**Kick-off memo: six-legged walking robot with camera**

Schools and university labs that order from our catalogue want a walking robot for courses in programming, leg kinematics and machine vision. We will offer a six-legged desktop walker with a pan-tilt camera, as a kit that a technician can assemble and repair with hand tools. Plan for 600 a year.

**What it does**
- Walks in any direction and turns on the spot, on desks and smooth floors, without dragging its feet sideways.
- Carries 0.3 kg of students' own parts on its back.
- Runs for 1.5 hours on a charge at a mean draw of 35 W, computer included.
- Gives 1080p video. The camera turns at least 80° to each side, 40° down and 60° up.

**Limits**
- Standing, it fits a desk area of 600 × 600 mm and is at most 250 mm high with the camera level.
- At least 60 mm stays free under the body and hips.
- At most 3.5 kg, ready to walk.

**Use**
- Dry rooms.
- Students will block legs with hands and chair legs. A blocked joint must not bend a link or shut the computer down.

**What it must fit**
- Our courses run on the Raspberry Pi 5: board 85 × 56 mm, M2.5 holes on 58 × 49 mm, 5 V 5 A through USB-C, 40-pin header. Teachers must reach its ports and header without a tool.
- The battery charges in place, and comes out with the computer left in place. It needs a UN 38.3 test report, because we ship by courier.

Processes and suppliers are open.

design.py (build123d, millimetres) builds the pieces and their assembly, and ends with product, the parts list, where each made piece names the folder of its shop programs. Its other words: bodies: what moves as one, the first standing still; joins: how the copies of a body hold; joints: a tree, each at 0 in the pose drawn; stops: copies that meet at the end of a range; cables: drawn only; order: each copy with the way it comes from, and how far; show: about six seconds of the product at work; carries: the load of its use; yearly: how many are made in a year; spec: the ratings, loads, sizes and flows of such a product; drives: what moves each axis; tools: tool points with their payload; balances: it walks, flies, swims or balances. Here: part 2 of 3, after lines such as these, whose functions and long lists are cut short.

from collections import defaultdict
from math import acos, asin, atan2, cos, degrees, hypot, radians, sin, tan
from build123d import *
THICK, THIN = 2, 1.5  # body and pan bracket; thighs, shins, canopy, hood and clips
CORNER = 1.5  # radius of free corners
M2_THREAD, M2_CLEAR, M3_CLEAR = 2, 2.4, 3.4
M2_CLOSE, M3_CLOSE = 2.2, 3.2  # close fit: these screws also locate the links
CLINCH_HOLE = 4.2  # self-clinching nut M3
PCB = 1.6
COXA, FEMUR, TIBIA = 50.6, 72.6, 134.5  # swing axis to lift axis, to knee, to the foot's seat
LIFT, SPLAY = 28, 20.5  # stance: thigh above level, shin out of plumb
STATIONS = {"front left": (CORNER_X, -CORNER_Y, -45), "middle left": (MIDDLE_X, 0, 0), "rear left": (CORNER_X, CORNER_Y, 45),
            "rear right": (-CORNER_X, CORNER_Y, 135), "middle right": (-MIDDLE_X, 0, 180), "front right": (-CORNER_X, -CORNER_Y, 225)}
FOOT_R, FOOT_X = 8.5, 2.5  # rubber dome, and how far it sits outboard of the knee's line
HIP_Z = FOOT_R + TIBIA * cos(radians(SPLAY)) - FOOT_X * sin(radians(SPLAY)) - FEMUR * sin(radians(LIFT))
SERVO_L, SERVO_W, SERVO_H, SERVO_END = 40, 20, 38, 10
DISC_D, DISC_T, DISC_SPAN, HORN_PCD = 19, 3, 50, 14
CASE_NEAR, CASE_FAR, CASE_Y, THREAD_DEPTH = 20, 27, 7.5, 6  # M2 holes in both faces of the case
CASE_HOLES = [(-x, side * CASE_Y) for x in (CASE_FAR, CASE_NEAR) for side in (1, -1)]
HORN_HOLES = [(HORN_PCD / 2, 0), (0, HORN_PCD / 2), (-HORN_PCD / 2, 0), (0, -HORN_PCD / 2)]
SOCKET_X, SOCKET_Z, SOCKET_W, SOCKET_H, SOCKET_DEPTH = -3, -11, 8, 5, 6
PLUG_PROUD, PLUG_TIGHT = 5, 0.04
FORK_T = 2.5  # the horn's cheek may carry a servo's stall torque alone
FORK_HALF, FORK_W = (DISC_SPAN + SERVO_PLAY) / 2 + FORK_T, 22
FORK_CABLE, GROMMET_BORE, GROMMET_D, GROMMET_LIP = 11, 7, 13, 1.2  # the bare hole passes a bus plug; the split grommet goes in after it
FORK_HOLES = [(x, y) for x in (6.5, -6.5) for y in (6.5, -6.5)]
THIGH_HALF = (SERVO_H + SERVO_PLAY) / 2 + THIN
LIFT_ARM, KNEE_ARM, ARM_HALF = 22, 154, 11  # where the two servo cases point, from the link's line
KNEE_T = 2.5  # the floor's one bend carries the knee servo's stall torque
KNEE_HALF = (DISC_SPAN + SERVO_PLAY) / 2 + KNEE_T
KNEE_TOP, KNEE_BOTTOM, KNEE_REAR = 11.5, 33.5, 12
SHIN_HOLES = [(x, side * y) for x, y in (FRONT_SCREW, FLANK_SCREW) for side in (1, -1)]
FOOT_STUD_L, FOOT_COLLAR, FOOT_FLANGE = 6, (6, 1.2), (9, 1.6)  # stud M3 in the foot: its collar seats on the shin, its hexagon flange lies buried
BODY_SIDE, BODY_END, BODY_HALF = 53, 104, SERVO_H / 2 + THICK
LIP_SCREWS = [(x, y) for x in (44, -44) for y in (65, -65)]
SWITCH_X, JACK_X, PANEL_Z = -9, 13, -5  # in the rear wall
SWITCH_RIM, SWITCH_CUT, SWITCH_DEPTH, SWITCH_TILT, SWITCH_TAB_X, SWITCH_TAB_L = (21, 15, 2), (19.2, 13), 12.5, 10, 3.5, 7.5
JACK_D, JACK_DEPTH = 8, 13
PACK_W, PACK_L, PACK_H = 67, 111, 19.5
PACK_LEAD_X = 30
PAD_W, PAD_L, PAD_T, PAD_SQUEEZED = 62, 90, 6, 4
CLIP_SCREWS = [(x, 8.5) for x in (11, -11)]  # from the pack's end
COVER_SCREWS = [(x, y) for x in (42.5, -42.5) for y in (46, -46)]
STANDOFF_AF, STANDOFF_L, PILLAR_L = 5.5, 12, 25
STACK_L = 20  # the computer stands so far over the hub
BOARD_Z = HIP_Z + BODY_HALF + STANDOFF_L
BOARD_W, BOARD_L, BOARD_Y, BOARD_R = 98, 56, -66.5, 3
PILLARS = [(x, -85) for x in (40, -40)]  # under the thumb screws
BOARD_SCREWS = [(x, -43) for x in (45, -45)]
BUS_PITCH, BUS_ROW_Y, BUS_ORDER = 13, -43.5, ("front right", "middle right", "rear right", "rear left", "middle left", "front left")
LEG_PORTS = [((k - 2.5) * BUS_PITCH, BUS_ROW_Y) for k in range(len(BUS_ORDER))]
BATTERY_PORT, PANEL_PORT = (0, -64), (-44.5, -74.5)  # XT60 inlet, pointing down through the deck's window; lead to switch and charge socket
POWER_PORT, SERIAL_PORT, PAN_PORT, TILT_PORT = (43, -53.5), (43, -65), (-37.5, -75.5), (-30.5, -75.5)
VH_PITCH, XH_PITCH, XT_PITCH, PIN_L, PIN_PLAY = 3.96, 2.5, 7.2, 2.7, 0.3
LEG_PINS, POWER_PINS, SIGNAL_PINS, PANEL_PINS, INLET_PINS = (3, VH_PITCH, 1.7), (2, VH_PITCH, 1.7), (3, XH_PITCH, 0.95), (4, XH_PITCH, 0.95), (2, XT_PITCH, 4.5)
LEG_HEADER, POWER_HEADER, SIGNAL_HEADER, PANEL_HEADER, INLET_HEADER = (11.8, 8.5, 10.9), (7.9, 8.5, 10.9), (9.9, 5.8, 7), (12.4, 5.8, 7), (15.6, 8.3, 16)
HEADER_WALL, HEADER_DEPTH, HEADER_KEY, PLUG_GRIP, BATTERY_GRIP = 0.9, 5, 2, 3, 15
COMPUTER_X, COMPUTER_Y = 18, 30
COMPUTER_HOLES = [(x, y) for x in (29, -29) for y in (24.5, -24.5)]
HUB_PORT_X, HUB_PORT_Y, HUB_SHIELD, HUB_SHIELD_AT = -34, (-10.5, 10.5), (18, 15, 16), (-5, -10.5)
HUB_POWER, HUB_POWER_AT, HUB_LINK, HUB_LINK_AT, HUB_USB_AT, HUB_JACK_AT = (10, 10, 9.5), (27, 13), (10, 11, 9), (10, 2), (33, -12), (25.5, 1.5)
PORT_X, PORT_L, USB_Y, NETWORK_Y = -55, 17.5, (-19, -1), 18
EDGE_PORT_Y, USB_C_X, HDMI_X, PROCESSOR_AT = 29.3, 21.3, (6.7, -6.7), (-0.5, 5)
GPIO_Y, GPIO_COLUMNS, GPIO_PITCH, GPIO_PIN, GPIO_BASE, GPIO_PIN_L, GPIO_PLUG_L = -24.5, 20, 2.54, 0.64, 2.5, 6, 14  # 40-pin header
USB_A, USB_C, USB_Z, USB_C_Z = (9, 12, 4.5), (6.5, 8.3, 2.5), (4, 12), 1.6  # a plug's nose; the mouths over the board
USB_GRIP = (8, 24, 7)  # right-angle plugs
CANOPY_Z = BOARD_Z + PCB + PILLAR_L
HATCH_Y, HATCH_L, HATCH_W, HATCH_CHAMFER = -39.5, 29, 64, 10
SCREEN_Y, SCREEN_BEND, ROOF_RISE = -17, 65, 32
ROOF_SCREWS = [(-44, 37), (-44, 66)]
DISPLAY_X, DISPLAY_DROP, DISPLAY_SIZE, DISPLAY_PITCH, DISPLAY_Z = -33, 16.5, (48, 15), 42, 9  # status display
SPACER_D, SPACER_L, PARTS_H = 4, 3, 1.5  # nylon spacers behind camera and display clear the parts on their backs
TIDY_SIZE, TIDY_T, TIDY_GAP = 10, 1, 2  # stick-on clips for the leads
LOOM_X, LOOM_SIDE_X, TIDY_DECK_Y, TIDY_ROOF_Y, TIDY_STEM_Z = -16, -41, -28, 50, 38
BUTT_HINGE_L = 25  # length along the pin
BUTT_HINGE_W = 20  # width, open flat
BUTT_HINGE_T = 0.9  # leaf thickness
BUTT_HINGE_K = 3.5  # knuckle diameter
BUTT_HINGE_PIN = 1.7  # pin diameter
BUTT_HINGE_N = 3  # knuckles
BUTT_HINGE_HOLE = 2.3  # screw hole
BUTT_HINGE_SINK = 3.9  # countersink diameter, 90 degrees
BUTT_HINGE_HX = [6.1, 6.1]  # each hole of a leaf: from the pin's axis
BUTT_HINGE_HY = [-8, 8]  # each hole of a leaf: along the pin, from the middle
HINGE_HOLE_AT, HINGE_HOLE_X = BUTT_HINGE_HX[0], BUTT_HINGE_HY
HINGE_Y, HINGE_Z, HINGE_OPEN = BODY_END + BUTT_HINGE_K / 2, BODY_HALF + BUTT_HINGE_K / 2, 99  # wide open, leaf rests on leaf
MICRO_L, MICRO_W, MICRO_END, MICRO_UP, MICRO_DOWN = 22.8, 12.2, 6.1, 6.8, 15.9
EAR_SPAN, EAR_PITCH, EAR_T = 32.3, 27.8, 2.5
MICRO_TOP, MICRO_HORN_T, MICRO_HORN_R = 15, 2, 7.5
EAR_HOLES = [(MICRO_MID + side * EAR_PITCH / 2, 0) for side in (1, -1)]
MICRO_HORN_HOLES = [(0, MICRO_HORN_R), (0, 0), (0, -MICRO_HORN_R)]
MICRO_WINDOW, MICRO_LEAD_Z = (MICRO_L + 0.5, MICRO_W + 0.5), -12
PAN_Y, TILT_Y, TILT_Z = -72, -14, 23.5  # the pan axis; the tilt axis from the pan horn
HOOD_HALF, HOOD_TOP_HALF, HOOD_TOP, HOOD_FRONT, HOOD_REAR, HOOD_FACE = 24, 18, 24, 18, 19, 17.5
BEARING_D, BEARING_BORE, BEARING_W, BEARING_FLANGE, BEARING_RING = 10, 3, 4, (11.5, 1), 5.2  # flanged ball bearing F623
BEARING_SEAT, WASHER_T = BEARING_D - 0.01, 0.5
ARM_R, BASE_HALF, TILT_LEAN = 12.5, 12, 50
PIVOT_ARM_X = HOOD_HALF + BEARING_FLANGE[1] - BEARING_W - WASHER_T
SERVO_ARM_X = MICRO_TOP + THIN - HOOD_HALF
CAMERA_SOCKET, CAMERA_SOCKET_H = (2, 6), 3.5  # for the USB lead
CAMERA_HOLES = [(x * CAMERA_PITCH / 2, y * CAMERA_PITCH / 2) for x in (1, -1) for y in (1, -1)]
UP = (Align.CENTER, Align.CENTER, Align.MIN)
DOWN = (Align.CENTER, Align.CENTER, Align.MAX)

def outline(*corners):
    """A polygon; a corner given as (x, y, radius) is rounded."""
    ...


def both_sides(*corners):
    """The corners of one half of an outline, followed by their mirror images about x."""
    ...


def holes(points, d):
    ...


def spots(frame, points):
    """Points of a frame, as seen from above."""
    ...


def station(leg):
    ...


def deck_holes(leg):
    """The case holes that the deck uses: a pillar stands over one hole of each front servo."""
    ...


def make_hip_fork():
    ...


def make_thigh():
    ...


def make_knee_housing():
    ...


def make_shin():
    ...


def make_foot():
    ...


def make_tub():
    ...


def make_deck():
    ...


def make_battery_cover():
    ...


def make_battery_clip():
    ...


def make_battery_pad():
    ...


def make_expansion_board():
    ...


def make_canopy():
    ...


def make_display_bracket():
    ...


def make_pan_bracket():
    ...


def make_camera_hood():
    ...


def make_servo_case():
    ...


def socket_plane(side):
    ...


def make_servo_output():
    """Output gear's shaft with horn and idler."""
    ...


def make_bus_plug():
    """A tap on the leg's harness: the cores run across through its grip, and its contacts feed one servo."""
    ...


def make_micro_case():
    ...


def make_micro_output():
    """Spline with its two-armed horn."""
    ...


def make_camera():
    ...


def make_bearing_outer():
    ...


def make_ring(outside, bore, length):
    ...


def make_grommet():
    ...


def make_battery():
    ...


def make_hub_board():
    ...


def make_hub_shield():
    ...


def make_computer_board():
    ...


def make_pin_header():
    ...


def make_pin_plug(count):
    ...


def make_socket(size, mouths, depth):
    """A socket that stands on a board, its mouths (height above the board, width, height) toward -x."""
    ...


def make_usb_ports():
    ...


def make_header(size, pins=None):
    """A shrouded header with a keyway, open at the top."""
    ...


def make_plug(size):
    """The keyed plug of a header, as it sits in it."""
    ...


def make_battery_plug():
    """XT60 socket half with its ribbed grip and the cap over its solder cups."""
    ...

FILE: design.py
def make_heat_sink():
    with BuildPart() as sink:
        Box(22, 22, 6, align=UP)
        with Locations((0, 0, 6)):
            with GridLocations(0, 3.5, 1, 6):
                Box(22, 2.3, 4.5, align=DOWN, mode=Mode.SUBTRACT)
    return sink.part


def make_usb_plug(nose):
    length, width, height = nose
    with BuildPart() as plug:
        Box(length, width + PLUG_TIGHT, height, align=(Align.MIN, Align.CENTER, Align.CENTER))
        with Locations((0, USB_GRIP[0], 0)):
            Box(*USB_GRIP, align=(Align.MAX, Align.MAX, Align.CENTER))
        fillet(plug.edges().filter_by(Axis.Y).group_by(Axis.X)[0], 2)
    return plug.part


def make_display():
    with BuildPart() as display:
        with BuildSketch():
            RectangleRounded(*DISPLAY_SIZE, CORNER)
            holes([(side * DISPLAY_PITCH / 2, 0) for side in (1, -1)], 2.2)
        extrude(amount=PCB)
        Box(30, 11.5, 2 * PCB, align=UP)
        Box(30, 11.5, PARTS_H, align=DOWN)
    return display.part


def make_switch_housing():
    length, width = SWITCH_CUT
    with BuildPart() as housing:
        Box(*SWITCH_RIM, align=UP)
        fillet(housing.edges().filter_by(Axis.Z), 1)
        Box(length - 0.3, width - 0.3, SWITCH_DEPTH, align=DOWN)
        with BuildSketch(Plane.XZ):  # snap wedges
            Polygon((length / 2 - 0.2, -THICK), (length / 2 + 0.5, -THICK - 0.1), (length / 2 - 0.2, -8), align=None)
            mirror(about=Plane.YZ)
        extrude(amount=3, both=True)
        with Locations((0, 0, -4.5)):
            Box(length - 2.3, width - 1.7, SWITCH_DEPTH, align=UP, mode=Mode.SUBTRACT)
        with Locations(Location((0, 0, 1), (90, 0, 0))):
            Cylinder(0.65, width - 0.8, mode=Mode.SUBTRACT)
        with Locations((SWITCH_TAB_X, 0, -SWITCH_DEPTH), (-SWITCH_TAB_X, 0, -SWITCH_DEPTH)):
            Box(0.8, 4.8, SWITCH_TAB_L, align=DOWN)
    return housing.part


def make_switch_rocker():
    length, width = SWITCH_CUT
    with BuildPart() as rocker:
        with BuildSketch(Plane.XZ):
            Circle(length / 2 - 1.3)
            Polygon(*[(y, z) for z, y in both_sides((1.3, 0), (3, length / 2), (-2, length / 2))], align=None, mode=Mode.INTERSECT)
        extrude(amount=width / 2 - 1, both=True)
        Cylinder(0.6, width - 0.9, rotation=(90, 0, 0))
    return rocker.part


def make_charge_socket():  # 5.5 x 2.1, thread M8 x 1
    with BuildPart() as socket:
        Cylinder(5, 2, align=UP)
        Cylinder(JACK_D / 2, 8, align=DOWN)
        Cylinder(3.25, JACK_DEPTH, align=DOWN)
        with Locations((0, 0, 2)):
            Hole(2.8, 9)
        Cylinder(1, 8, align=DOWN)
    return socket.part


def make_hexagon(across, bore, length, depth=None, stud=0):
    """Nuts and standoffs."""
    with BuildPart() as hexagon:
        with BuildSketch():
            RegularPolygon(across / 2, 6, major_radius=False)
        extrude(amount=length)
        with Locations((0, 0, length)):
            Hole(bore / 2, depth)
        if stud:
            Cylinder(bore / 2, stud, align=DOWN)
    return hexagon.part


def make_foot_stud():
    shank = make_stud(3, FOOT_STUD_L)
    with BuildPart() as stud:
        add(shank)
        Cylinder(FOOT_COLLAR[0] / 2, FOOT_COLLAR[1], align=DOWN)
        with BuildSketch(Plane.XY.offset(-FOOT_COLLAR[1])):
            RegularPolygon(FOOT_FLANGE[0] / 2, 6, major_radius=False)
        extrude(amount=-FOOT_FLANGE[1])
    return stud.part


def butt_hinge_helper(side, knuckles):
    pitch = BUTT_HINGE_L / BUTT_HINGE_N
    leaf_w = BUTT_HINGE_W / 2 - BUTT_HINGE_K / 2 - 0.2
    with BuildPart() as leaf:
        with Locations((side * (BUTT_HINGE_W - leaf_w) / 2, 0, BUTT_HINGE_T / 2)):
            Box(leaf_w, BUTT_HINGE_L, BUTT_HINGE_T)
        fillet(leaf.edges().filter_by(Axis.Z).group_by(Axis.X)[-1 if side > 0 else 0], BUTT_HINGE_T / 2)
        for k in knuckles:
            y = -BUTT_HINGE_L / 2 + (k + 0.5) * pitch
            wide = pitch - 0.15 * (0 < k < BUTT_HINGE_N - 1)  # play between the knuckles
            with Locations((side * (BUTT_HINGE_K / 4 + 0.1), y, BUTT_HINGE_T / 2)):
                Box(BUTT_HINGE_K / 2 + 0.2, wide, BUTT_HINGE_T)
            with Locations(Location((0, y, BUTT_HINGE_K / 2), (90, 0, 0))):
                Cylinder(BUTT_HINGE_K / 2, wide)
        with Locations(*[(side * x, y, BUTT_HINGE_T) for x, y in zip(BUTT_HINGE_HX, BUTT_HINGE_HY)]):
            CounterSinkHole(BUTT_HINGE_HOLE / 2, BUTT_HINGE_SINK / 2, counter_sink_angle=90)
    return leaf.part


def make_butt_hinge_fixed_leaf():
    with BuildPart() as leaf:
        add(butt_hinge_helper(-1, range(0, BUTT_HINGE_N, 2)))
        with Locations(Location((0, -BUTT_HINGE_L / 2, BUTT_HINGE_K / 2), (90, 0, 0)), Location((0, BUTT_HINGE_L / 2, BUTT_HINGE_K / 2), (90, 0, 0))):
            Cylinder(BUTT_HINGE_PIN / 2 + 0.12, 0.8, mode=Mode.SUBTRACT)
        with Locations(Location((0, 0, BUTT_HINGE_K / 2), (90, 0, 0))):
            Cylinder(BUTT_HINGE_PIN / 2, BUTT_HINGE_L)  # the pin, pressed tight in this leaf
    return leaf.part


def make_butt_hinge_moving_leaf():
    with BuildPart() as leaf:
        add(butt_hinge_helper(1, range(1, BUTT_HINGE_N, 2)))
        with Locations(Location((0, 0, BUTT_HINGE_K / 2), (90, 0, 0))):
            Cylinder(BUTT_HINGE_PIN / 2 + 0.03, BUTT_HINGE_L, mode=Mode.SUBTRACT)
    return leaf.part


def make_cable_clip():
    """Its pad lies on z = 0, and the leads run along y."""
    half, top = TIDY_SIZE / 2, 2 * TIDY_T + TIDY_GAP
    with BuildPart() as clip:
        with BuildSketch(Plane.XZ):
            outline((half, 0), (half, top, TIDY_T), (-half, top), (-half, 1.5 * TIDY_T + TIDY_GAP / 4), (TIDY_T - half, TIDY_T + TIDY_GAP),
                    (half - TIDY_T, TIDY_T + TIDY_GAP), (half - TIDY_T, TIDY_T), (-half, TIDY_T), (-half, 0))
        extrude(amount=half, both=True)
    return clip.part


def make_screw(d, length, head, high):
    """Pan head with a cross recess."""
    with BuildPart() as screw:
        Cylinder(head / 2, high, align=UP)
        fillet(screw.edges().group_by(Axis.Z)[-1], 0.55 * high)
        with Locations((0, 0, high)):
            with PolarLocations(0, 2, angular_range=180):
                Box(0.5 * head, 0.12 * head, 0.55 * high, align=DOWN, mode=Mode.SUBTRACT)
        Cylinder(d / 2, length, align=DOWN)
    return screw.part


def make_hinge_screw():
    """Countersunk M2 x 5 with a cross recess."""
    with BuildPart() as screw:
        Cone(M2_THREAD / 2, BUTT_HINGE_SINK / 2, (BUTT_HINGE_SINK - M2_THREAD) / 2, align=DOWN)
        Cylinder(M2_THREAD / 2, 5, align=DOWN)
        with PolarLocations(0, 2, angular_range=180):
            Box(1.8, 0.5, 0.7, align=DOWN, mode=Mode.SUBTRACT)
    return screw.part


def make_thumb_screw():
    with BuildPart() as screw:
        with BuildSketch():
            Circle(5)
            with PolarLocations(5.1, 24):
                Circle(0.35, mode=Mode.SUBTRACT)
        extrude(amount=5.5)
        Cylinder(1.5, 6, align=DOWN)
    return screw.part


def make_clinch_nut():
    with BuildPart() as nut:
        Cylinder(3.15, 1.5, align=UP)
        Cylinder(CLINCH_HOLE / 2, 0.9, align=DOWN)
        Hole(1.5)
    return nut.part


def make_stud(d, length):
    with BuildPart() as stud:
        Cylinder(d / 2, length, align=UP)
        chamfer(stud.edges().group_by(Axis.Z)[-1], 0.12 * d)
    return stud.part


# ================================================================ Where each copy sits, and the order in which it goes in
places, bodies = defaultdict(list), defaultdict(list, frame=[])
joins, joints, drives, cables, order = [], [], [], [], []
FLIP = Rot(180, 0, 0)
M2, M2_SHORT, M3, M2_NUT, M3_NUT = "M2 screw, thread lock", "M2 short screw, thread lock", "M3 screw, thread lock", "M2 nut", "M3 nut"
BOARD_SCREW, HINGE_SCREW, BRIGHT_NUT = "M2 long screw, thread lock", "Hinge screw, thread lock", "M2 bright nut"
FORK_SCREW = "Fork screw, thread lock"


def copy(piece, body, at):
    places[piece].append(at)
    bodies[body].append(f"{piece}-{len(places[piece])}")
    return bodies[body][-1]


def way(frame, direction=(0, 0, 1)):
    return [round(v, 6) for v in (frame * Pos(direction)).position - frame.position]


def put(copies, frame, direction=(0, 0, 1), travel=40):
    return {"put": copies if isinstance(copies, list) else [copies], "from": way(frame, direction), "travel": travel}


def fit(piece, body, face, points=((0, 0),), join=None, travel=12):
    """Copies at points of a face, which come in along its normal."""
    copies = [copy(piece, body, face * Pos(*p)) for p in points]
    if join:
        joins.extend([c, *join] for c in copies)
    return put(copies, face, travel=travel)


def bolt(screw, nut, body, face, points, grip):
    """Screws through a face, and their nuts behind it."""
    return [fit(screw, body, face, points), fit(nut, body, face * Pos(0, 0, -grip) * FLIP, [(x, -y) for x, y in points], travel=6)]


def horn_screws(body, axis, half=FORK_HALF):
    return [fit(screw, body, axis * turn * Pos(0, 0, half), points) for turn in (Rot(), FLIP) for screw, points in ((M3, [(0, 0)]), (M2_SHORT, HORN_HOLES))]


def bus_plug(body, servo, case, side):
    return fit("Bus plug", body, case * socket_plane(side).location, join=(servo[0], "press"), travel=8)


def harness_side(leg):
    """The flank of a swing servo along which the harness leaves the tub."""
    return 1 if ("left" in leg) == ("front" in leg) else -1


def hinge(name, on, moves, frame, direction, limits, servo, rating):
    joints.append({"name": name, "type": "hinge", "on": on, "moves": moves, "at": list(frame.position), "axis": way(frame, direction), "range": limits})
    drives.append({"joint": name, "by": servo, **rating})


def lead(body, frame, *stops):
    """Points of a cable, each with its direction, in a frame."""
    return [[body, list((frame * Pos(p)).position), way(frame, Vector(d).normalized())] for p, d in stops]


def cable(d, finish, *runs):
    cables.append({"d": d, "finish": finish, "through": [p for run in runs for p in run]})


# Peak is the stall torque; the lasting torque is estimated as 40 % of it, and a third in the micro servos.
BUS_SERVO = {"rated": 1.4, "peak": 3.43, "speed": 300, "brake": False}
MICRO_SERVO = {"rated": 0.06, "peak": 0.18, "speed": 600, "brake": False}
world = Location()
level = Pos(0, 0, HIP_Z)
deck_top = level * Pos(0, 0, BODY_HALF)

# ---- Tub, with switch, charge socket and swing servos
# Each leg's harness is laid in with its first plug, before the deck; its two outer plugs wait outside for the leg.
tub = copy("Tub", "frame", level)
rear_wall = level * Pos(0, BODY_END, 0) * Rot(90, 0, 0) * Rot(0, 180, 0)  # x to the robot's right, y up, z outward
switch_at, jack_at = rear_wall * Pos(-SWITCH_X, PANEL_Z), rear_wall * Pos(-JACK_X, PANEL_Z)
switch = [copy("Main switch", "frame", switch_at), copy("Switch rocker", "rocker", switch_at * Pos(0, 0, 1) * Rot(0, SWITCH_TILT, 0))]
joins.append([switch[0], tub, "snap"])
joints.append({"name": "main switch", "type": "hinge", "on": "frame", "moves": "rocker", "at": list((switch_at * Pos(0, 0, 1)).position),
               "axis": way(switch_at, (0, 1, 0)), "range": [-2 * SWITCH_TILT, 0], "holds_by": switch})
order += [{"put": [tub]},
          fit("Clinch nut", "frame", level * Pos(0, 0, -SERVO_H / 2), COVER_SCREWS, (tub, "press"), 5),
          fit("Clinch nut", "frame", level * Pos(0, 0, SERVO_H / 2 - THICK) * FLIP, LIP_SCREWS, (tub, "press"), 5),
          put(switch, switch_at), fit("Charge socket", "frame", jack_at, travel=20), fit("Charge socket nut", "frame", jack_at * Pos(0, 0, -THICK) * FLIP, travel=14)]
swing_servo = {}
for leg in STATIONS:
    at = level * station(leg)
    swing_servo[leg] = [copy("Bus servo", "frame", at), copy("Bus servo output", leg + " hip", at)]
    order += [put(swing_servo[leg], at, (1, 0, 0), 50), fit(M2, "frame", at * FLIP * Pos(0, 0, BODY_HALF), CASE_HOLES), bus_plug("frame", swing_servo[leg], at, harness_side(leg))]

# ---- Deck
deck_at, computer_holes = level * Pos(0, 0, SERVO_H / 2), spots(Pos(COMPUTER_X, COMPUTER_Y), COMPUTER_HOLES)
deck = copy("Deck", "frame", deck_at)
studs = [{**fit(stud, "frame", deck_at, points, (deck, "press")), "from": [0, 0, -1]} for stud, points in (("Board stud", PILLARS + BOARD_SCREWS), ("Computer stud", computer_holes))]
order += [{"group": "deck", "steps": [{"put": [deck]}, *studs]}, put("@deck", world),
          fit(M2, "frame", deck_top, [p for leg in STATIONS for p in spots(station(leg), deck_holes(leg))]), fit(M3, "frame", deck_top, LIP_SCREWS)]

# ---- Legs
ACROSS = Rot(90, 0, 0)  # a servo's or fork's axis laid level, square to the leg
leg_frames = {}
for leg in STATIONS:
    hip, thigh, shin = (f"{leg} {link}" for link in ("hip", "thigh", "shin"))
    hip_at = level * station(leg)
    lift_at = hip_at * Pos(COXA, 0)
    thigh_at = lift_at * Rot(0, -LIFT, 0)
    knee_at = thigh_at * Pos(FEMUR, 0) * Rot(0, LIFT - SPLAY, 0)
    lift_case = thigh_at * Rot(0, 180 - LIFT_ARM, 0) * ACROSS
    knee_case = thigh_at * Pos(FEMUR, 0) * Rot(0, 180 - KNEE_ARM, 0) * ACROSS
    leg_frames[leg] = hip_at, lift_case, knee_case

    lift_servo = [copy("Bus servo", thigh, lift_case), copy("Bus servo output", hip, lift_at * ACROSS)]
    knee_servo = [copy("Bus servo", thigh, knee_case), copy("Bus servo output", shin, knee_at * ACROSS)]
    steps = [{"put": [copy("Thigh", thigh, thigh_at)]}]
    for servo, case in ((lift_servo, lift_case), (knee_servo, knee_case)):
        steps.append(put(servo, case, (1, 0, 0)))
        steps += [fit(M2, thigh, case * turn * Pos(0, 0, THIGH_HALF), CASE_HOLES[:2]) for turn in (Rot(), FLIP)]

    foot_at = knee_at * Pos(FOOT_X, 0, -TIBIA)
    channel, stud, foot = copy("Shin", shin, knee_at), copy("Foot stud", shin, foot_at), copy("Foot", shin, foot_at)
    joins.append([foot, stud, "overmould"])
    steps += [{"group": leg + " lower leg", "steps": [
        {"put": [channel]}, fit("Clinch nut", shin, foot_at * Pos(0, 0, THIN), join=(channel, "press"), travel=5), put(copy("Knee housing", shin, knee_at), knee_at),
        *bolt(M2, M2_NUT, shin, knee_at * Pos(0, 0, KNEE_T - KNEE_BOTTOM), SHIN_HOLES, KNEE_T + THIN),
        {"group": leg + " foot", "steps": [{"put": [stud]}, put(foot, foot_at, (0, 0, -1), 15)]}, put(f"@{leg} foot", foot_at, (0, 0, -1), 15)]},
        put(f"@{leg} lower leg", knee_at, (1, 0, 0), 60), *horn_screws(shin, knee_at * ACROSS, KNEE_HALF)]

    steps += [{"group": leg + " forks", "steps": [
        {"put": [copy("Hip fork", hip, hip_at)]}, put(copy("Hip fork", hip, lift_at * Rot(0, 0, 180) * ACROSS), hip_at, (1, 0, 0)),
        *bolt(FORK_SCREW, M2_NUT, hip, hip_at * Pos(COXA / 2 + FORK_T, 0) * Rot(0, 90, 0), FORK_HOLES, 2 * FORK_T)]},
        put(f"@{leg} forks", hip_at, (-1, 0, 0)), *horn_screws(hip, lift_at * ACROSS)]
    order += [{"group": leg + " leg", "steps": steps}, put(f"@{leg} leg", hip_at, (1, 0, 0), 50), *horn_screws(hip, hip_at)]
    # The harness goes through the forks' bare hole and along the thigh's open underside; then the split grommet is laid round it and pushed home.
    order += [bus_plug(thigh, lift_servo, lift_case, 1), bus_plug(thigh, knee_servo, knee_case, -1),
              {"put": [copy("Grommet", hip, hip_at * Pos(COXA / 2, 0) * Rot(0, 90, 0))], "path": [way(hip_at, (2 * (FORK_T + GROMMET_LIP), 0, 0)), [0, 0, -40]]}]

    hinge(leg + " swing", "frame", hip, hip_at, (0, 0, 1), [-45, 45], swing_servo[leg], BUS_SERVO)
    hinge(leg + " lift", hip, thigh, lift_at, (0, -1, 0), [-60 - LIFT, 90 - LIFT], lift_servo, BUS_SERVO)
    hinge(leg + " knee", thigh, shin, knee_at, (0, -1, 0), [-50, 70], knee_servo, BUS_SERVO)

# ---- Expansion board; standoffs and pillars go on with thread lock
board_top = Pos(0, 0, BOARD_Z + PCB)
leg_ports = [board_top * Pos(*p) for p in LEG_PORTS]
power_port, serial_port, pan_port, tilt_port, panel_port = (board_top * Pos(*p) * Rot(0, 0, 90) for p in (POWER_PORT, SERIAL_PORT, PAN_PORT, TILT_PORT, PANEL_PORT))
inlet = Pos(*BATTERY_PORT, BOARD_Z) * FLIP
board = copy("Expansion board", "frame", Pos(0, BOARD_Y, BOARD_Z))
steps, plugs = [{"put": [board]}], []
for kind, ports in (("Leg", leg_ports), ("Power", [power_port]), ("Panel", [panel_port]), ("Signal", [serial_port, pan_port, tilt_port]), ("Battery", [inlet])):
    for at in ports:
        header = copy(kind + " header", "frame", at)
        joins.append([header, board, "solder"])
        steps.append(put(header, at, travel=15))
        plugs.append(fit(kind + " plug", "frame", at, join=(header, "press"), travel=70 if at is inlet else 20))
*plugs, pan_plug, tilt_plug, battery_plug = plugs
order += [fit("Board standoff", "frame", deck_top, PILLARS + BOARD_SCREWS), {"group": "expansion board", "steps": steps}, put("@expansion board", world),
          fit(M3, "frame", board_top, BOARD_SCREWS), fit("Pillar", "frame", board_top, PILLARS), *plugs]

hub_top = board_top * Pos(COMPUTER_X, COMPUTER_Y)
computer_top = hub_top * Pos(0, 0, STACK_L + PCB)
link_socket, gpio = hub_top * Pos(*HUB_LINK_AT), computer_top * Pos(0, GPIO_Y)
hub_ports = [copy("Hub USB ports", "frame", hub_top * Pos(HUB_PORT_X, y)) for y in HUB_PORT_Y]
hub_link = copy("Hub uplink socket", "frame", link_socket)
hub = [copy("Hub", "frame", hub_top * Pos(0, 0, -PCB)), *hub_ports, hub_link, copy("Hub shield", "frame", hub_top * Pos(*HUB_SHIELD_AT)),
       copy("Hub USB 3 socket", "frame", hub_top * Pos(*HUB_USB_AT) * Rot(0, 0, 180)), copy("Hub power socket", "frame", hub_top * Pos(*HUB_POWER_AT))]
rear_edge = [computer_top * Pos(x, EDGE_PORT_Y) * Rot(0, 0, -90) for x in (USB_C_X, *HDMI_X)]
usb_ports = [copy("Computer USB ports", "frame", computer_top * Pos(PORT_X, y)) for y in USB_Y]
usb_c, pin_header = copy("Computer USB-C socket", "frame", rear_edge[0]), copy("Computer pin header", "frame", gpio)
computer = [copy("Computer", "frame", computer_top * Pos(0, 0, -PCB)), *usb_ports, usb_c, pin_header, *[copy("Computer HDMI socket", "frame", at) for at in rear_edge[1:]],
            copy("Computer network port", "frame", computer_top * Pos(PORT_X, NETWORK_Y)), copy("Computer heat sink", "frame", computer_top * Pos(*PROCESSOR_AT, PARTS_H))]
joins += [[part, parts[0], "glue" if "heat sink" in part else "solder"] for parts in (hub, computer) for part in parts[1:]]
camera_plug, uplink_plug = hub_top * Pos(HUB_PORT_X, HUB_PORT_Y[1], USB_Z[0]) * FLIP, computer_top * Pos(PORT_X, USB_Y[1], USB_Z[0])
power_plug = rear_edge[0] * Pos(0, 0, USB_C_Z)
# The display takes the odd pins 1 to 9 of the header, the serial lead the even pins 6 to 10.
display_plug, serial_plug = (gpio * Pos((GPIO_COLUMNS / 2 - column) * GPIO_PITCH, row * GPIO_PITCH / 2, GPIO_BASE) for column, row in ((2.5, 1), (3.5, -1)))


def usb_plug(piece, at, socket):
    return {**fit(piece, "frame", at, join=(socket, "press")), "from": way(at, (-1, 0, 0))}


order += [fit("Hub standoff", "frame", deck_top, computer_holes), put(hub, world), fit("Computer standoff", "frame", board_top, computer_holes),
          fit("Hub uplink plug", "frame", link_socket, join=(hub_link, "press")), put(computer, world), fit("M2.5 screw, thread lock", "frame", computer_top, COMPUTER_HOLES),
          usb_plug("USB plug", uplink_plug, usb_ports[1]), usb_plug("Computer power plug", power_plug, usb_c), fit("Computer serial plug", "frame", serial_plug, join=(pin_header, "press"))]

# ---- Canopy with display, head and hinge
canopy_at = Pos(0, 0, CANOPY_Z)
canopy = copy("Canopy", "canopy", canopy_at)
bracket_at = canopy_at * Pos(DISPLAY_X, (ROOF_SCREWS[0][1] + ROOF_SCREWS[1][1]) / 2, ROOF_RISE - THIN)
display_seat = bracket_at * Pos(0, 0, -DISPLAY_Z) * Rot(0, 0, -90) * Rot(90, 0, 0)
display_at, display_holes = display_seat * Pos(0, 0, SPACER_L), [(side * DISPLAY_PITCH / 2, 0) for side in (1, -1)]
clips = [canopy_at * Pos(LOOM_SIDE_X, TIDY_DECK_Y) * FLIP, canopy_at * Pos(LOOM_X, TIDY_ROOF_Y, ROOF_RISE) * FLIP, level * Pos(LOOM_X, BODY_END - THIN, TIDY_STEM_Z) * ACROSS]
steps = [{"put": [canopy]},
         {"group": "display", "steps": [{"put": [copy("Display bracket", "canopy", bracket_at)]}, fit("Spacer", "canopy", display_seat, display_holes), put(copy("Display", "canopy", display_at), display_at),
                                        *bolt(BOARD_SCREW, BRIGHT_NUT, "canopy", display_at * Pos(0, 0, PCB), display_holes, PCB + SPACER_L + THIN)]},
         put("@display", world, (-1, 0, 0)), *bolt(M3, M3_NUT, "canopy", canopy_at * Pos(0, 0, ROOF_RISE + THIN), ROOF_SCREWS, 2 * THIN),
         *[fit("Cable clip", "canopy", at, join=(canopy, "glue")) for at in clips]]

pan_case = canopy_at * Pos(0, PAN_Y, THIN)
pan_at = pan_case * Pos(0, 0, MICRO_TOP)
tilt_at = pan_at * Pos(0, TILT_Y, TILT_Z)
tilt_case = tilt_at * Pos(SERVO_ARM_X, 0) * Rot(90 - TILT_LEAN, 0, 0) * Rot(0, -90, 0)
pivot_at = tilt_at * Pos(PIVOT_ARM_X, 0) * Rot(0, 90, 0)
camera_seat = tilt_at * Pos(0, -HOOD_FRONT) * Rot(90, 0, 0)
camera_at = camera_seat * Pos(0, 0, SPACER_L)
pan_servo = [copy("Micro servo", "canopy", pan_case), copy("Micro servo output", "pan", pan_case)]
tilt_servo = [copy("Micro servo", "pan", tilt_case), copy("Micro servo output", "tilt", tilt_case)]
bracket, hood, camera = copy("Pan bracket", "pan", pan_at), copy("Camera hood", "tilt", tilt_at), copy("Camera", "tilt", camera_at)
bearing = [copy("Pivot bearing inner ring", "pan", pivot_at * Pos(0, 0, WASHER_T)), copy("Pivot bearing outer ring", "tilt", pivot_at * Pos(0, 0, WASHER_T))]
joins.append([bearing[1], hood, "press"])  # a light press: the flange and the pivot screw keep the bearing in
steps += [put(pan_servo, pan_case), *bolt("Ear screw, thread lock", BRIGHT_NUT, "canopy", pan_case * Pos(0, 0, EAR_T), EAR_HOLES, EAR_T + THIN),
          {"group": "pan bracket", "steps": [{"put": [bracket]}, fit("Clinch nut", "pan", pivot_at * Pos(0, 0, -THICK) * FLIP, join=(bracket, "press"), travel=5)]},
          put("@pan bracket", world), fit("Horn screw, thread lock", "pan", pan_at * Pos(0, 0, THICK), MICRO_HORN_HOLES, travel=6),
          put(tilt_servo, tilt_case), fit(M2_SHORT, "pan", tilt_case * Pos(0, 0, EAR_T), EAR_HOLES),
          {"group": "hood", "steps": [{"put": [hood]}, fit("Spacer", "tilt", camera_seat, CAMERA_HOLES), put(camera, camera_at),
                                      *bolt(BOARD_SCREW, BRIGHT_NUT, "tilt", camera_at * Pos(0, 0, PCB), CAMERA_HOLES, PCB + SPACER_L + THIN)]},
          put("@hood", world, (0, -1, 1), 60), fit("Horn screw, thread lock", "tilt", tilt_case * Pos(0, 0, MICRO_TOP + THIN), MICRO_HORN_HOLES),
          fit("Pivot washer", "pan", pivot_at), put(bearing, pivot_at, travel=12), fit("Pivot screw, thread lock", "pan", pivot_at * Pos(0, 0, WASHER_T + BEARING_W))]
hinge("camera pan", "canopy", "pan", pan_at, (0, 0, 1), [-90, 90], pan_servo, MICRO_SERVO)
hinge("camera tilt", "pan", "tilt", tilt_at, (-1, 0, 0), [-45, 70], tilt_servo, MICRO_SERVO)

hinge_at = level * Pos(0, HINGE_Y, HINGE_Z)
leaf_backs = [hinge_at * Rot(0, 0, -90) * Rot(0, -turn, 0) * Pos(0, 0, -BUTT_HINGE_K / 2) for turn in (0, 90)]
leaves = [copy("Hinge fixed leaf", "frame", leaf_backs[0]), copy("Hinge moving leaf", "canopy", leaf_backs[1])]
fixed_face, moving_face = (back * Pos(side * HINGE_HOLE_AT, 0, BUTT_HINGE_T) for back, side in zip(leaf_backs, (-1, 1)))
leaf_holes = [(0, y) for y in HINGE_HOLE_X]
steps += [put(leaves, world, (0, 1, 0)), *bolt(HINGE_SCREW, M2_NUT, "canopy", moving_face, leaf_holes, BUTT_HINGE_T + THIN)]
order += [{"group": "canopy", "steps": steps}, put("@canopy", world, travel=80), *bolt(HINGE_SCREW, M2_NUT, "frame", fixed_face, leaf_holes, BUTT_HINGE_T + THICK)]

# The canopy's four leads run over the hinge; their plugs are reached from the side, or from above with the canopy open.
order += [{"put": plug["put"], "path": [[0, 0, HEADER_DEPTH + PLUG_GRIP + 1], [-40, 0, 0]]} for plug in (tilt_plug, pan_plug)]
order += [usb_plug("USB plug", camera_plug, hub_ports[1]),
          {"put": fit("Display plug", "frame", display_plug, join=(pin_header, "press"))["put"], "path": [[0, 0, GPIO_PIN_L + 1], [40, 0, 0]]}]
THUMB_OUT, thumb_screws = 360 * THREAD_DEPTH / 0.5, {}
for name, point in zip(("left thumb screw", "right thumb screw"), PILLARS):
    at = canopy_at * Pos(*point, THIN)
    thumb_screws[name] = copy("Thumb screw", name, at)
    order.append(put(thumb_screws[name], world, travel=12))
    joints.append({"name": name, "type": "screw", "on": "frame", "moves": name, "at": list(at.position), "axis": [0, 0, 1], "pitch": 0.5, "range": [0, THUMB_OUT], "comes_out": True})
joints.append({"name": "canopy", "type": "hinge", "on": "frame", "moves": "canopy", "at": list(hinge_at.position), "axis": [-1, 0, 0], "range": [0, HINGE_OPEN],
               "after": dict.fromkeys(thumb_screws, THUMB_OUT), "holds_by": [thumb_screws["left thumb screw"], canopy]})
stops = [{"joint": "canopy", "at": 0, "between": [canopy, "Pillar-1"]}, {"joint": "canopy", "at": HINGE_OPEN, "between": leaves}]

# ---- The battery goes in last, from below, on its cover
cover_top = level * Pos(0, 0, -BODY_HALF)
pack_at = cover_top * Pos(0, 0, PAD_SQUEEZED)
cover, pad = copy("Battery cover", "frame", cover_top * Pos(0, 0, -THICK)), copy("Battery pad", "frame", cover_top)
joins.append([pad, cover, "glue"])
steps = [{"put": [cover]}, put(pad, world), put(copy("Battery", "frame", pack_at), world)]
for heading in (0, 180):
    at = cover_top * Rot(0, 0, heading) * Pos(0, PACK_L / 2)
    clip = copy("Battery clip", "frame", at)
    steps += [{"group": clip + " with nuts", "steps": [{"put": [clip]}, fit("Clinch nut", "frame", at * Pos(0, 0, THIN), CLIP_SCREWS, (clip, "press"), 25)]},
              put(f"@{clip} with nuts", world), fit(M3, "frame", at * Pos(0, 0, -THICK) * FLIP, [(x, -y) for x, y in CLIP_SCREWS])]
order += [battery_plug,  # straight up through the bay: its grip stays below the deck, with room for fingers on both sides
          {"group": "battery", "steps": steps}, put("@battery", world, (0, 0, -1)), fit(M3, "frame", cover_top * Pos(0, 0, -THICK) * FLIP, COVER_SCREWS)]

# ================================================================ Cables
# Supply: battery, 7.4 V (6 to 8.4), 30 A lasting and 60 A peak, by its XT60 plug to J1. Its own board watches the cells and their thermistor.
# Servo rail: J1, 30 A blade fuse F1, transistor Q2 and shunt. 18 servos take 22 A at their lasting torque; all stalled, the pack's resistance holds them near 50 A.
#   The controller reads the shunt: above 30 A it takes torque back within 0.1 s, and if that fails it opens Q2. The computer stays up.
# Legs: J2 to J7, each behind a resettable fuse (holds 5 A, trips by 10 A). One three-core harness a leg (AWG 20, 9 A peak) has a tap for each servo,
#   so that a servo's plug carries its own 3 A only. Driver and potentiometer are in each case.
# 5 V rail: J1, 8 A fuse F3, transistor Q3 and the synchronous converter U1, 5.1 V 8 A, which holds down to 6 V in:
#   computer with hub and camera (J8 to its USB-C socket, 5 A) and camera servos (J10, J11, 0.7 A each).
# Main switch: it pulls Q3's gate down through the panel lead (J12); when it is off, the controller is dead, Q2 opens and every drive is dead.
# Charger: 8.4 V, 2 A, from the rear socket through the panel lead (J12), the 3 A fuse F2, the diode D2 and a switch that refuses more than 8.9 V. The open socket is dead.
# 3.3 V rails: regulator U2, 0.6 A, for controller, inertial sensor, shunt amplifier and buzzer; the computer's own, for the display (20 mA).
# Camera servos: driver and potentiometer in the case, pulses from the controller by J10 (pan) and J11 (tilt).
# Camera: USB lead to the hub, whose uplink lead goes to the computer. Display: I2C lead from the computer's header. Controller: serial lead from J9 to that header.
BUS_LEAD, POWER_LEAD, COMPUTER_LEAD, THIN_LEAD = 1.6, 3.5, 2, 1.2  # AWG 20, flat or single; AWG 14, silicone; AWG 18, flat; AWG 26, flat
RED, DARK = "#b3261e rubber", "black rubber"
FLANK, POWER_Z, LEAD_Z, PANEL_LEAD_Z = 11.7, 6.5, 11, 15  # beside a swing servo; battery, bus and panel leads over the hips' level
X, Y, Z = Vector(1, 0, 0), Vector(0, 1, 0), Vector(0, 0, 1)


def at_plug(port, size, sense, x=0, grip=PLUG_GRIP):
    """A lead's end at the back of a plug: it leaves (1) or arrives (-1)."""
    return lead("frame", port, ((x, 0, size[2] + grip), sense * Z))


def at_tap(body, case, side, end, sense):
    """A harness's end at one end of a bus plug's grip, running along the servo."""
    return lead(body, case, ((SOCKET_X + end * SOCKET_W / 2, side * (SERVO_W + PLUG_PROUD) / 2, SOCKET_Z), sense * X))

def at_usb(plug, sense):
    return lead("frame", plug, ((-USB_GRIP[0] / 2, USB_GRIP[0] - USB_GRIP[1], 0), -sense * Y))


for port, leg in zip(leg_ports, BUS_ORDER):
    hip_at, lift_case, knee_case = leg_frames[leg]
    hand, row, side, thigh = (1 if "left" in leg else -1), leg.split()[0], harness_side(leg), leg + " thigh"
    over_pack = {"front": ((hand * 24, -36, LEAD_Z), (hand * 0.4, -1, 0)), "middle": ((hand * 21, -10, LEAD_Z), (hand, 0.5, 0)), "rear": ((hand * 6, -6, LEAD_Z), (hand * 0.2, 1, 0))}[row]
    cable(BUS_LEAD, DARK, at_plug(port, LEG_HEADER, 1), lead("frame", port, ((0, 7, 20), Y)), lead("frame", deck_top, ((port.position.X / 2.2, -22, 0), -Z)), lead("frame", level, over_pack),
          lead("frame", hip_at, ((-32, side * FLANK, LEAD_Z), X), ((-19, side * FLANK, 0), X / 2 - Z)), at_tap("frame", hip_at, side, -1, 1))
    cable(BUS_LEAD, DARK, at_tap("frame", hip_at, side, 1, 1), lead("frame", hip_at, ((7, side * 14, -4), Z), ((3, side * 16, 8), Z), ((8, side * 15, 14), X - side * Y / 2)),
          lead(leg + " hip", hip_at, ((17.5, 0, 6), -Z), ((COXA / 2 - FORK_T, 0, 0), X), ((COXA / 2 + FORK_T, 0, 0), X), ((34, -8, -6), (1, -2, -3)), ((41, -7, -17), (2, 2, -1))),
          lead(thigh, lift_case, ((13, 13, -7), (-1, 0.3, -1))), at_tap(thigh, lift_case, 1, 1, -1))
    cable(BUS_LEAD, DARK, at_tap(thigh, lift_case, 1, -1, -1), lead(thigh, lift_case, ((-27, FLANK, SOCKET_Z), -X)),
          lead(thigh, knee_case, ((-27, -FLANK, SOCKET_Z), X)), at_tap(thigh, knee_case, -1, -1, 1))

# The pack's own leads loop over its whole length, so that it can be lowered out of its bay and unplugged.
BEND = 3 * POWER_LEAD
for finish, pole in ((RED, -1), (DARK, 1)):
    x, y, z = pole * (XT_PITCH / 2 + 2 * BEND), BATTERY_PORT[1], POWER_Z - BEND
    cable(POWER_LEAD, finish, lead("frame", pack_at, ((pole * PACK_LEAD_X, PACK_L / 2, PACK_H / 2), Y)),
          lead("frame", level, ((pole * 22, PACK_L / 2 + BEND, 0), Z - pole * X), ((pole * 14, PACK_L / 2, POWER_Z), -Y), ((x, y + BEND, POWER_Z), -Y), ((x, y, z), -Z),
               ((x - pole * BEND, y, z - BEND), -pole * X), ((pole * XT_PITCH / 2, y, z), Z)), at_plug(inlet, INLET_HEADER, -1, pole * XT_PITCH / 2, BATTERY_GRIP))

tab_z = -SWITCH_DEPTH - SWITCH_TAB_L
terminals = ((RED, jack_at, (-1.5, 0, -JACK_DEPTH)), (DARK, jack_at, (1.5, 0, -JACK_DEPTH)), (DARK, switch_at, (-SWITCH_TAB_X, 0, tab_z)), (RED, switch_at, (SWITCH_TAB_X, 0, tab_z)))
for pin, (finish, unit_at, terminal) in enumerate(terminals):
    x, rise = (pin - 1.5) * XH_PITCH, 20 - 1.7 * pin
    cable(BUS_LEAD, finish, lead("frame", unit_at, (terminal, -Z)),
          lead("frame", level, ((-x - 2, 56, PANEL_LEAD_Z), -Y), ((-x - 10, 4, PANEL_LEAD_Z), -Y), ((-x - 13, -8, BODY_HALF + THICK), Z - Y / 2)),
          lead("frame", panel_port, ((48, -9, rise - 9), Y - X + Z / 2), ((32, 1, rise - 2), -X), ((x + 7, 0, rise), -X)), at_plug(panel_port, PANEL_HEADER, -1, x))

cable(COMPUTER_LEAD, DARK, at_plug(power_port, POWER_HEADER, 1), lead("frame", power_port, ((7, 0, 20.5), X)),
      lead("frame", deck_top, ((36, -14, 10), Y - Z), ((28, 30, 4), Y), ((13, 56, 8), Y + Z), ((13, 63, 26), Z)), at_usb(power_plug, -1))
cable(THIN_LEAD, DARK, at_plug(serial_port, SIGNAL_HEADER, 1), lead("frame", serial_port, ((8, 7, 19), X), ((44, 8, 19), X)),
      lead("frame", serial_plug, ((0, -11, 4), Z), ((0, -5, GPIO_PLUG_L + 5), Y), ((0, 0, GPIO_PLUG_L), -Z)))
cable(THIN_LEAD, DARK, at_usb(uplink_plug, 1), lead("frame", hub_top, ((-54, -25, 18), X - Z), ((-30, -20, 12), X), ((6, -19.5, 15), X + Y / 4), ((10, -5, 17), Y)), at_plug(link_socket, HUB_LINK, -1))


def loom(core, first=0):
    """One of the canopy's leads, side by side with the others through the clips and over the hinge, where a loop lets the canopy open."""
    x, lying = (core - 1.5) * 1.4, TIDY_T + TIDY_GAP / 2
    return [*lead("canopy", clips[0], ((x, 6, lying), -Y), ((x, -8, lying), -Y)),
            *lead("canopy", canopy_at, ((LOOM_SIDE_X + x, -7, 14), (0, 1, 2)), ((LOOM_SIDE_X + x + 6, 6, ROOF_RISE - 3), (1, 1.5, 0))),
            *lead("canopy", clips[1], ((x, 16, lying), -Y), ((x, -30, lying), -Y)),
            *lead("canopy", clips[2], ((x, 32, lying), -Y), ((x, -5, lying), -Y)),
            *lead("frame", deck_top, ((LOOM_X + x, 95, 5), -Y), ((LOOM_X + x - 2, 84, 19), -Y))][first:]


def to_board(core, port):
    x = core * 1.5
    return [*lead("frame", deck_top, ((x - 30, 62, 3), -Y), ((x - 36, -12, 3), -Y), ((x - 42, -36, 24), Z - Y)), *lead("frame", port, ((8, 0, 17), -X)), *at_plug(port, SIGNAL_HEADER, -1)]


micro_lead = ((MICRO_END, 0, MICRO_LEAD_Z), X)
cable(THIN_LEAD, DARK, lead("canopy", pan_case, micro_lead), lead("canopy", canopy_at, ((12, PAN_Y + 8, -7), Y), ((4, -55, -2), -X), ((-33, -52, -2), Y / 2 - X)), loom(0), to_board(0, pan_port))
cable(THIN_LEAD, DARK, lead("pan", tilt_case, micro_lead), lead("pan", tilt_at, ((4.5, -5, 8), Z), ((5, 0, 13), Y), ((5, 17, 3), Y - Z), ((4, 31, -8), Y - Z / 2)),
      lead("canopy", canopy_at, ((-4, HATCH_Y - 2, 11), -Z), ((-14, HATCH_Y - 7, -2), -X), ((-33, HATCH_Y - 6, -2), Y / 2 - X)), loom(1), to_board(1, tilt_port))
cable(THIN_LEAD, DARK, lead("tilt", camera_at, ((*CAMERA_SOCKET, -CAMERA_SOCKET_H), -Z)), lead("tilt", tilt_at, ((-3, -8, 10), (0, 2, 3)), ((1, 1, 15), (1, 3, 2))),
      lead("pan", tilt_at, ((0, 22, 1), (-2, 2, -3)), ((0, 28, -12), (-1, 2, -2))),
      lead("canopy", canopy_at, ((-9, HATCH_Y + 2, 12), -Z), ((-18, HATCH_Y - 1, -2), -X), ((-34, HATCH_Y - 1, -2), Y / 3 - X)), loom(2), at_usb(camera_plug, -1))
cable(THIN_LEAD, DARK, lead("canopy", display_at, ((-DISPLAY_SIZE[0] / 2, 0, PCB / 2), -X), ((-34, 0, -5), -X - Z)), loom(3, 6),
      lead("frame", computer_top, ((-22, 38, 8), Z - Y), ((12, 4, 20), X / 3 - Y)), lead("frame", display_plug, ((0, 6, GPIO_PLUG_L + 6), -Y), ((0, 0, GPIO_PLUG_L), -Z)))

TRIPODS = (("front left", "middle right", "rear left"), ("front right", "middle left", "rear right"))
STRIDE, STEP_LIFT, STEP_KNEE = 18, 28, -20


def stride(tripod, ahead, raised):
    """One tripod stands ahead (1), level (0) or behind (-1) of its middle, and the other opposite."""
    move = {}
    for k, legs in enumerate(TRIPODS):
        for leg in legs:
            own, side = k == tripod, -1 if "left" in leg else 1
            move |= {leg + " swing": side * STRIDE * (ahead if own else -ahead), leg + " lift": STEP_LIFT * (own and raised), leg + " knee": STEP_KNEE * (own and raised)}
    return move


walk = [{"move": {**stride(tripod, ahead, raised), **look}, "seconds": 0.45} for tripod, ahead, raised, look in (
    (0, 0, True, {}), (0, 1, False, {"camera pan": 55}), (1, 0, True, {"camera tilt": 25}), (1, 1, False, {"camera pan": 0}),
    (0, 0, True, {"camera pan": -55}), (0, 1, False, {"camera tilt": -25}), (1, 0, True, {"camera pan": 0}), (1, 0, False, {"camera tilt": 0}))]
wave = [{"move": {"front left lift": 55, "front left knee": 65, "camera pan": 45}, "seconds": 0.7}, {"move": {"front left swing": 25}, "seconds": 0.4},
        {"move": {"front left swing": -25}, "seconds": 0.5}, {"move": {"front left swing": 0, "front left lift": 0, "front left knee": 0, "camera pan": 0}, "seconds": 0.8}]


def all_of(piece, shape):
    return [at * shape for at in places[piece]]


if __name__ == "__main__":
    assembly = Compound(children=[
        *all_of("Tub", make_tub()),  # Tub
        *all_of("Deck", make_deck()),  # Deck
        *all_of("Hip fork", make_hip_fork()),  # Hip fork
        *all_of("Thigh", make_thigh()),  # Thigh
        *all_of("Knee housing", make_knee_housing()),  # Knee housing
        *all_of("Shin", make_shin()),  # Shin
        *all_of("Foot", make_foot()),  # Foot
        *all_of("Canopy", make_canopy()),  # Canopy
        *all_of("Display bracket", make_display_bracket()),  # Display bracket
        *all_of("Pan bracket", make_pan_bracket()),  # Pan bracket
        *all_of("Camera hood", make_camera_hood()),  # Camera hood
        *all_of("Battery cover", make_battery_cover()),  # Battery cover
        *all_of("Battery clip", make_battery_clip()),  # Battery clip
        *all_of("Battery pad", make_battery_pad()),  # Battery pad
        *all_of("Expansion board", make_expansion_board()),  # Expansion board
        *all_of("Bus servo", make_servo_case()),  # Bus servo
        *all_of("Bus servo output", make_servo_output()),  # Bus servo output
        *all_of("Bus plug", make_bus_plug()),  # Bus plug
        *all_of("Grommet", make_grommet()),  # Grommet
        *all_of("Micro servo", make_micro_case()),  # Micro servo
        *all_of("Micro servo output", make_micro_output()),  # Micro servo output
        *all_of("Camera", make_camera()),  # Camera
        *all_of("USB plug", make_usb_plug(USB_A)),  # USB plug
        *all_of("Hinge fixed leaf", make_butt_hinge_fixed_leaf()),  # Hinge fixed leaf
        *all_of("Hinge moving leaf", make_butt_hinge_moving_leaf()),  # Hinge moving leaf
        *all_of("Cable clip", make_cable_clip()),  # Cable clip
        *all_of("Pivot bearing inner ring", make_ring(BEARING_RING, BEARING_BORE, BEARING_W)),  # Pivot bearing inner ring
        *all_of("Pivot bearing outer ring", make_bearing_outer()),  # Pivot bearing outer ring
        *all_of("Battery", make_battery()),  # Battery
        *all_of("Main switch", make_switch_housing()),  # Main switch
        *all_of("Switch rocker", make_switch_rocker()),  # Switch rocker
        *all_of("Charge socket", make_charge_socket()),  # Charge socket
        *all_of("Charge socket nut", make_hexagon(11, JACK_D, 2)),  # Charge socket nut
        *all_of("Display", make_display()),  # Display
        *all_of("Hub", make_hub_board()),  # Hub
        *all_of("Hub USB ports", make_usb_ports()),  # Hub USB ports
        *all_of("Hub shield", make_hub_shield()),  # Hub shield
        *all_of("Hub USB 3 socket", make_socket((17, 14, 7), [(3.5, *USB_A[1:])], 2)),  # Hub USB 3 socket
        *all_of("Hub power socket", make_header(HUB_POWER)),  # Hub power socket
        *all_of("Hub uplink socket", make_header(HUB_LINK)),  # Hub uplink socket
        *all_of("Hub uplink plug", make_plug(HUB_LINK)),  # Hub uplink plug
        *all_of("Computer", make_computer_board()),  # Computer
        *all_of("Computer USB ports", make_usb_ports()),  # Computer USB ports
        *all_of("Computer network port", make_socket((21, 16, 13.5), [(6, 11.7, 8)], 14)),  # Computer network port
        *all_of("Computer USB-C socket", make_socket((7.4, 9, 2 * USB_C_Z), [(USB_C_Z, *USB_C[1:])], USB_C[0])),  # Computer USB-C socket
        *all_of("Computer HDMI socket", make_socket((7.5, 6.5, 3), [(1.5, 5.9, 2.3)], 5)),  # Computer HDMI socket
        *all_of("Computer pin header", make_pin_header()),  # Computer pin header
        *all_of("Computer heat sink", make_heat_sink()),  # Computer heat sink
        *all_of("Computer power plug", make_usb_plug(USB_C)),  # Computer power plug
        *all_of("Computer serial plug", make_pin_plug(3)),  # Computer serial plug
        *all_of("Display plug", make_pin_plug(5)),  # Display plug
        *all_of("Leg header", make_header(LEG_HEADER, LEG_PINS)),  # Leg header
        *all_of("Leg plug", make_plug(LEG_HEADER)),  # Leg plug
        *all_of("Power header", make_header(POWER_HEADER, POWER_PINS)),  # Power header
        *all_of("Power plug", make_plug(POWER_HEADER)),  # Power plug
        *all_of("Signal header", make_header(SIGNAL_HEADER, SIGNAL_PINS)),  # Signal header
        *all_of("Signal plug", make_plug(SIGNAL_HEADER)),  # Signal plug
        *all_of("Panel header", make_header(PANEL_HEADER, PANEL_PINS)),  # Panel header
        *all_of("Panel plug", make_plug(PANEL_HEADER)),  # Panel plug
        *all_of("Battery header", make_header(INLET_HEADER, INLET_PINS)),  # Battery header
        *all_of("Battery plug", make_battery_plug()),  # Battery plug
        *all_of("Board standoff", make_hexagon(STANDOFF_AF, 3, STANDOFF_L)),  # Board standoff
        *all_of("Hub standoff", make_hexagon(5, 2.5, STANDOFF_L)),  # Hub standoff
        *all_of("Computer standoff", make_hexagon(5, 2.5, STACK_L, THREAD_DEPTH, 6)),  # Computer standoff
        *all_of("Pillar", make_hexagon(STANDOFF_AF, 3, PILLAR_L, THREAD_DEPTH, 6)),  # Pillar
        *all_of("Spacer", make_ring(SPACER_D, M2_CLOSE, SPACER_L)),  # Spacer
        *all_of("Foot stud", make_foot_stud()),  # Foot stud
        *all_of("Board stud", make_stud(3, 8)),  # Board stud
        *all_of("Computer stud", make_stud(2.5, 8)),  # Computer stud
        *all_of("Clinch nut", make_clinch_nut()),  # Clinch nut
        *all_of("Thumb screw", make_thumb_screw()),  # Thumb screw
        *all_of(M2, make_screw(2, 6, 4, 1.6)),  # M2 screw, thread lock
        *all_of(M2_SHORT, make_screw(2, 5, 4, 1.6)),  # M2 short screw, thread lock
        *all_of(M3, make_screw(3, 6, 5.6, 2.4)),  # M3 screw, thread lock
        *all_of("M2.5 screw, thread lock", make_screw(2.5, 6, 5, 2.1)),  # M2.5 screw, thread lock
        *all_of("Horn screw, thread lock", make_screw(2, 4, 4, 1.6)),  # Horn screw, thread lock
        *all_of("Ear screw, thread lock", make_screw(2, 6, 4, 1.6)),  # Ear screw, thread lock
        *all_of(BOARD_SCREW, make_screw(2, 8, 4, 1.6)),  # M2 long screw, thread lock
        *all_of(FORK_SCREW, make_screw(2, 8, 4, 1.6)),  # Fork screw, thread lock
        *all_of(HINGE_SCREW, make_hinge_screw()),  # Hinge screw, thread lock
        *all_of("Pivot screw, thread lock", make_screw(3, 8, 5.6, 2.4)),  # Pivot screw, thread lock
        *all_of("Pivot washer", make_ring(7, 3.2, WASHER_T)),  # Pivot washer
        *all_of(M2_NUT, make_hexagon(4, 2, 1.6)),  # M2 nut
        *all_of(BRIGHT_NUT, make_hexagon(4, 2, 1.6)),  # M2 bright nut
        *all_of(M3_NUT, make_hexagon(5.5, 3, 2.4)),  # M3 nut
    ])


def sheet(folder, finish="#262626 paint"):
    return {"folder": folder, "material": "aluminium 5052-H32", "finish": finish}


def unit(name, material, finish, grams, threads=()):
    return {"bought": name, "material": material, "finish": finish, "grams": grams, **({"threads": list(threads)} if threads else {})}


def thread(d, point, start, stop, male=False):
    return {"male": male, "d": d, "pitch": {2: 0.4, 2.5: 0.45, 3: 0.5, 8: 1}[d], "from": [*point, start], "to": [*point, stop]}


WHITE, BLACK, DARK_STEEL, AXIS = "#eeeee6 paint", "#262626 plastic", "blackened steel", (0, 0)
BUS = "serial bus servo 35 kg cm, 6 to 8.4 V, 3 A stall, metal gears 300:1, ball bearings, potentiometer, with horn and idler"
MICRO = "hobby servo micro 13 g, metal gears, potentiometer, 0.18 N m, 5 V"
COMPUTER = "single-board computer Raspberry Pi 5, 8 GB, 5 V 5 A, with heat sink"
HUB = "USB 3 hub board 65 x 56, powered from its uplink, 5 V"
HINGE = "butt hinge 25 x 20 x 0.9, steel, 2 screws a leaf, 1.5 kg a pair"
SWITCH = "rocker switch 21 x 15, 1-pole, 20 A 12 V DC"
JACK = "DC charge socket 5.5 x 2.1, M8, 3 A, with nut"
PAYLOAD = 0.3
PIVOT = "flanged ball bearing F623ZZ 3 x 10 x 4"

product = {
    "name": "Hexapod walking robot with pan-tilt camera",
    "yearly": 600,
    "pieces": {
        "Tub": sheet("tub"), "Deck": sheet("deck"), "Hip fork": sheet("hip_fork"), "Thigh": sheet("thigh"), "Knee housing": sheet("knee_housing"),
        "Shin": sheet("shin", WHITE), "Canopy": sheet("canopy", WHITE), "Display bracket": sheet("display_bracket", WHITE),
        "Pan bracket": sheet("pan_bracket"), "Camera hood": sheet("camera_hood"), "Battery cover": sheet("battery_cover"), "Battery clip": sheet("battery_clip"),
        "Foot": {"folder": "foot", "material": "rubber NR", "finish": "black rubber"},
        "Battery pad": {"folder": "battery_pad", "material": "foam", "finish": "black foam"},
        "Expansion board": {"folder": "expansion_board", "material": "FR4", "finish": "#1c1c1c plastic"},
        "Bus servo": unit(BUS, "aluminium and PA66", BLACK, 55, [thread(2, p, s * SERVO_H / 2, s * (SERVO_H / 2 - THREAD_DEPTH)) for p in CASE_HOLES for s in (1, -1)]),
        "Bus servo output": unit(BUS, "aluminium", "#262626 paint", 8, [t for s in (1, -1) for t in (
            thread(3, AXIS, s * DISC_SPAN / 2, s * (DISC_SPAN / 2 - THREAD_DEPTH)), *[thread(2, p, s * DISC_SPAN / 2, s * (DISC_SPAN / 2 - DISC_T)) for p in HORN_HOLES])]),
        "Bus plug": unit("three-pin keyed tap plug of a servo bus harness, 3 A", "PA66", BLACK, 0.6),
        "Grommet": unit("split rubber grommet for an 11 hole in a 5 panel, bore 7", "rubber EPDM", "black rubber", 0.4),
        "Micro servo": unit(MICRO, "PA6-GF30", BLACK, 12.5),
        "Micro servo output": unit(MICRO, "aluminium", "#262626 paint", 1, [thread(2, p, MICRO_TOP, MICRO_TOP - (MICRO_HORN_T if p[1] else 4)) for p in MICRO_HORN_HOLES]),
        "Camera": unit("USB camera module 2 MP 1080p, 32 x 32, M12 lens, 5 V 0.2 A", "FR4", BLACK, 12),
        "USB plug": unit("right-angle USB-A plug of a lead", "PVC", BLACK, 4),
        "Hinge fixed leaf": unit(HINGE, "zinc steel", "zinc steel", 2.7), "Hinge moving leaf": unit(HINGE, "zinc steel", "zinc steel", 2),
        "Cable clip": unit("self-adhesive clip for flat leads, 10 x 10", "PA66", "white plastic", 0.3),
        "Pivot bearing inner ring": unit(PIVOT, "bearing steel", "steel", 0.4), "Pivot bearing outer ring": unit(PIVOT, "bearing steel", "steel", 1.4),
        "Battery": unit("lithium-ion battery pack 7.4 V 9.9 Ah, 2S3P 18650, 30 A (60 A peak), with protection board and thermistor", "cells in PVC film", "#0a8fb8 plastic", 300),
        "Main switch": unit(SWITCH, "PA66", BLACK, 3), "Switch rocker": unit(SWITCH, "PA66", BLACK, 1),
        "Charge socket": unit(JACK, "brass", "nickel", 3, [thread(JACK_D, AXIS, 0, -8, True)]),
        "Charge socket nut": unit(JACK, "brass", "nickel", 0.8, [thread(JACK_D, AXIS, 0, 2)]),
        "Display": unit("OLED display module 0.91 inch, I2C, 3.3 V 20 mA", "FR4", BLACK, 4),
        "Hub": unit(HUB, "FR4", "#242826 plastic", 15), "Hub USB ports": unit(HUB, "steel", "steel", 5), "Hub shield": unit(HUB, "steel", "steel", 2),
        "Hub USB 3 socket": {**unit(HUB, "steel", "steel", 2), "inside": "#1e9be0 plastic"}, "Hub power socket": unit(HUB, "PA66", "white plastic", 1),
        "Hub uplink socket": unit(HUB, "PA66", "#b8a040 plastic", 1), "Hub uplink plug": unit("keyed plug of the hub's uplink lead", "PA66", BLACK, 0.6),
        "Computer": unit(COMPUTER, "FR4", "#1f8a58 plastic", 25), "Computer USB ports": unit(COMPUTER, "steel", "steel", 5), "Computer network port": unit(COMPUTER, "steel", "steel", 6),
        "Computer USB-C socket": unit(COMPUTER, "steel", "steel", 0.6), "Computer HDMI socket": unit(COMPUTER, "steel", "steel", 0.4),
        "Computer pin header": unit(COMPUTER, "PA66", BLACK, 2.5), "Computer heat sink": unit(COMPUTER, "aluminium", "aluminium", 4),
        "Computer power plug": unit("right-angle USB-C plug of the computer's power lead, 5 A", "PVC", BLACK, 3),
        "Computer serial plug": unit("crimp housing 1 x 3, pitch 2.54, with its contacts", "PA66", BLACK, 0.5),
        "Display plug": unit("crimp housing 1 x 5, pitch 2.54, with its contacts", "PA66", BLACK, 0.7),
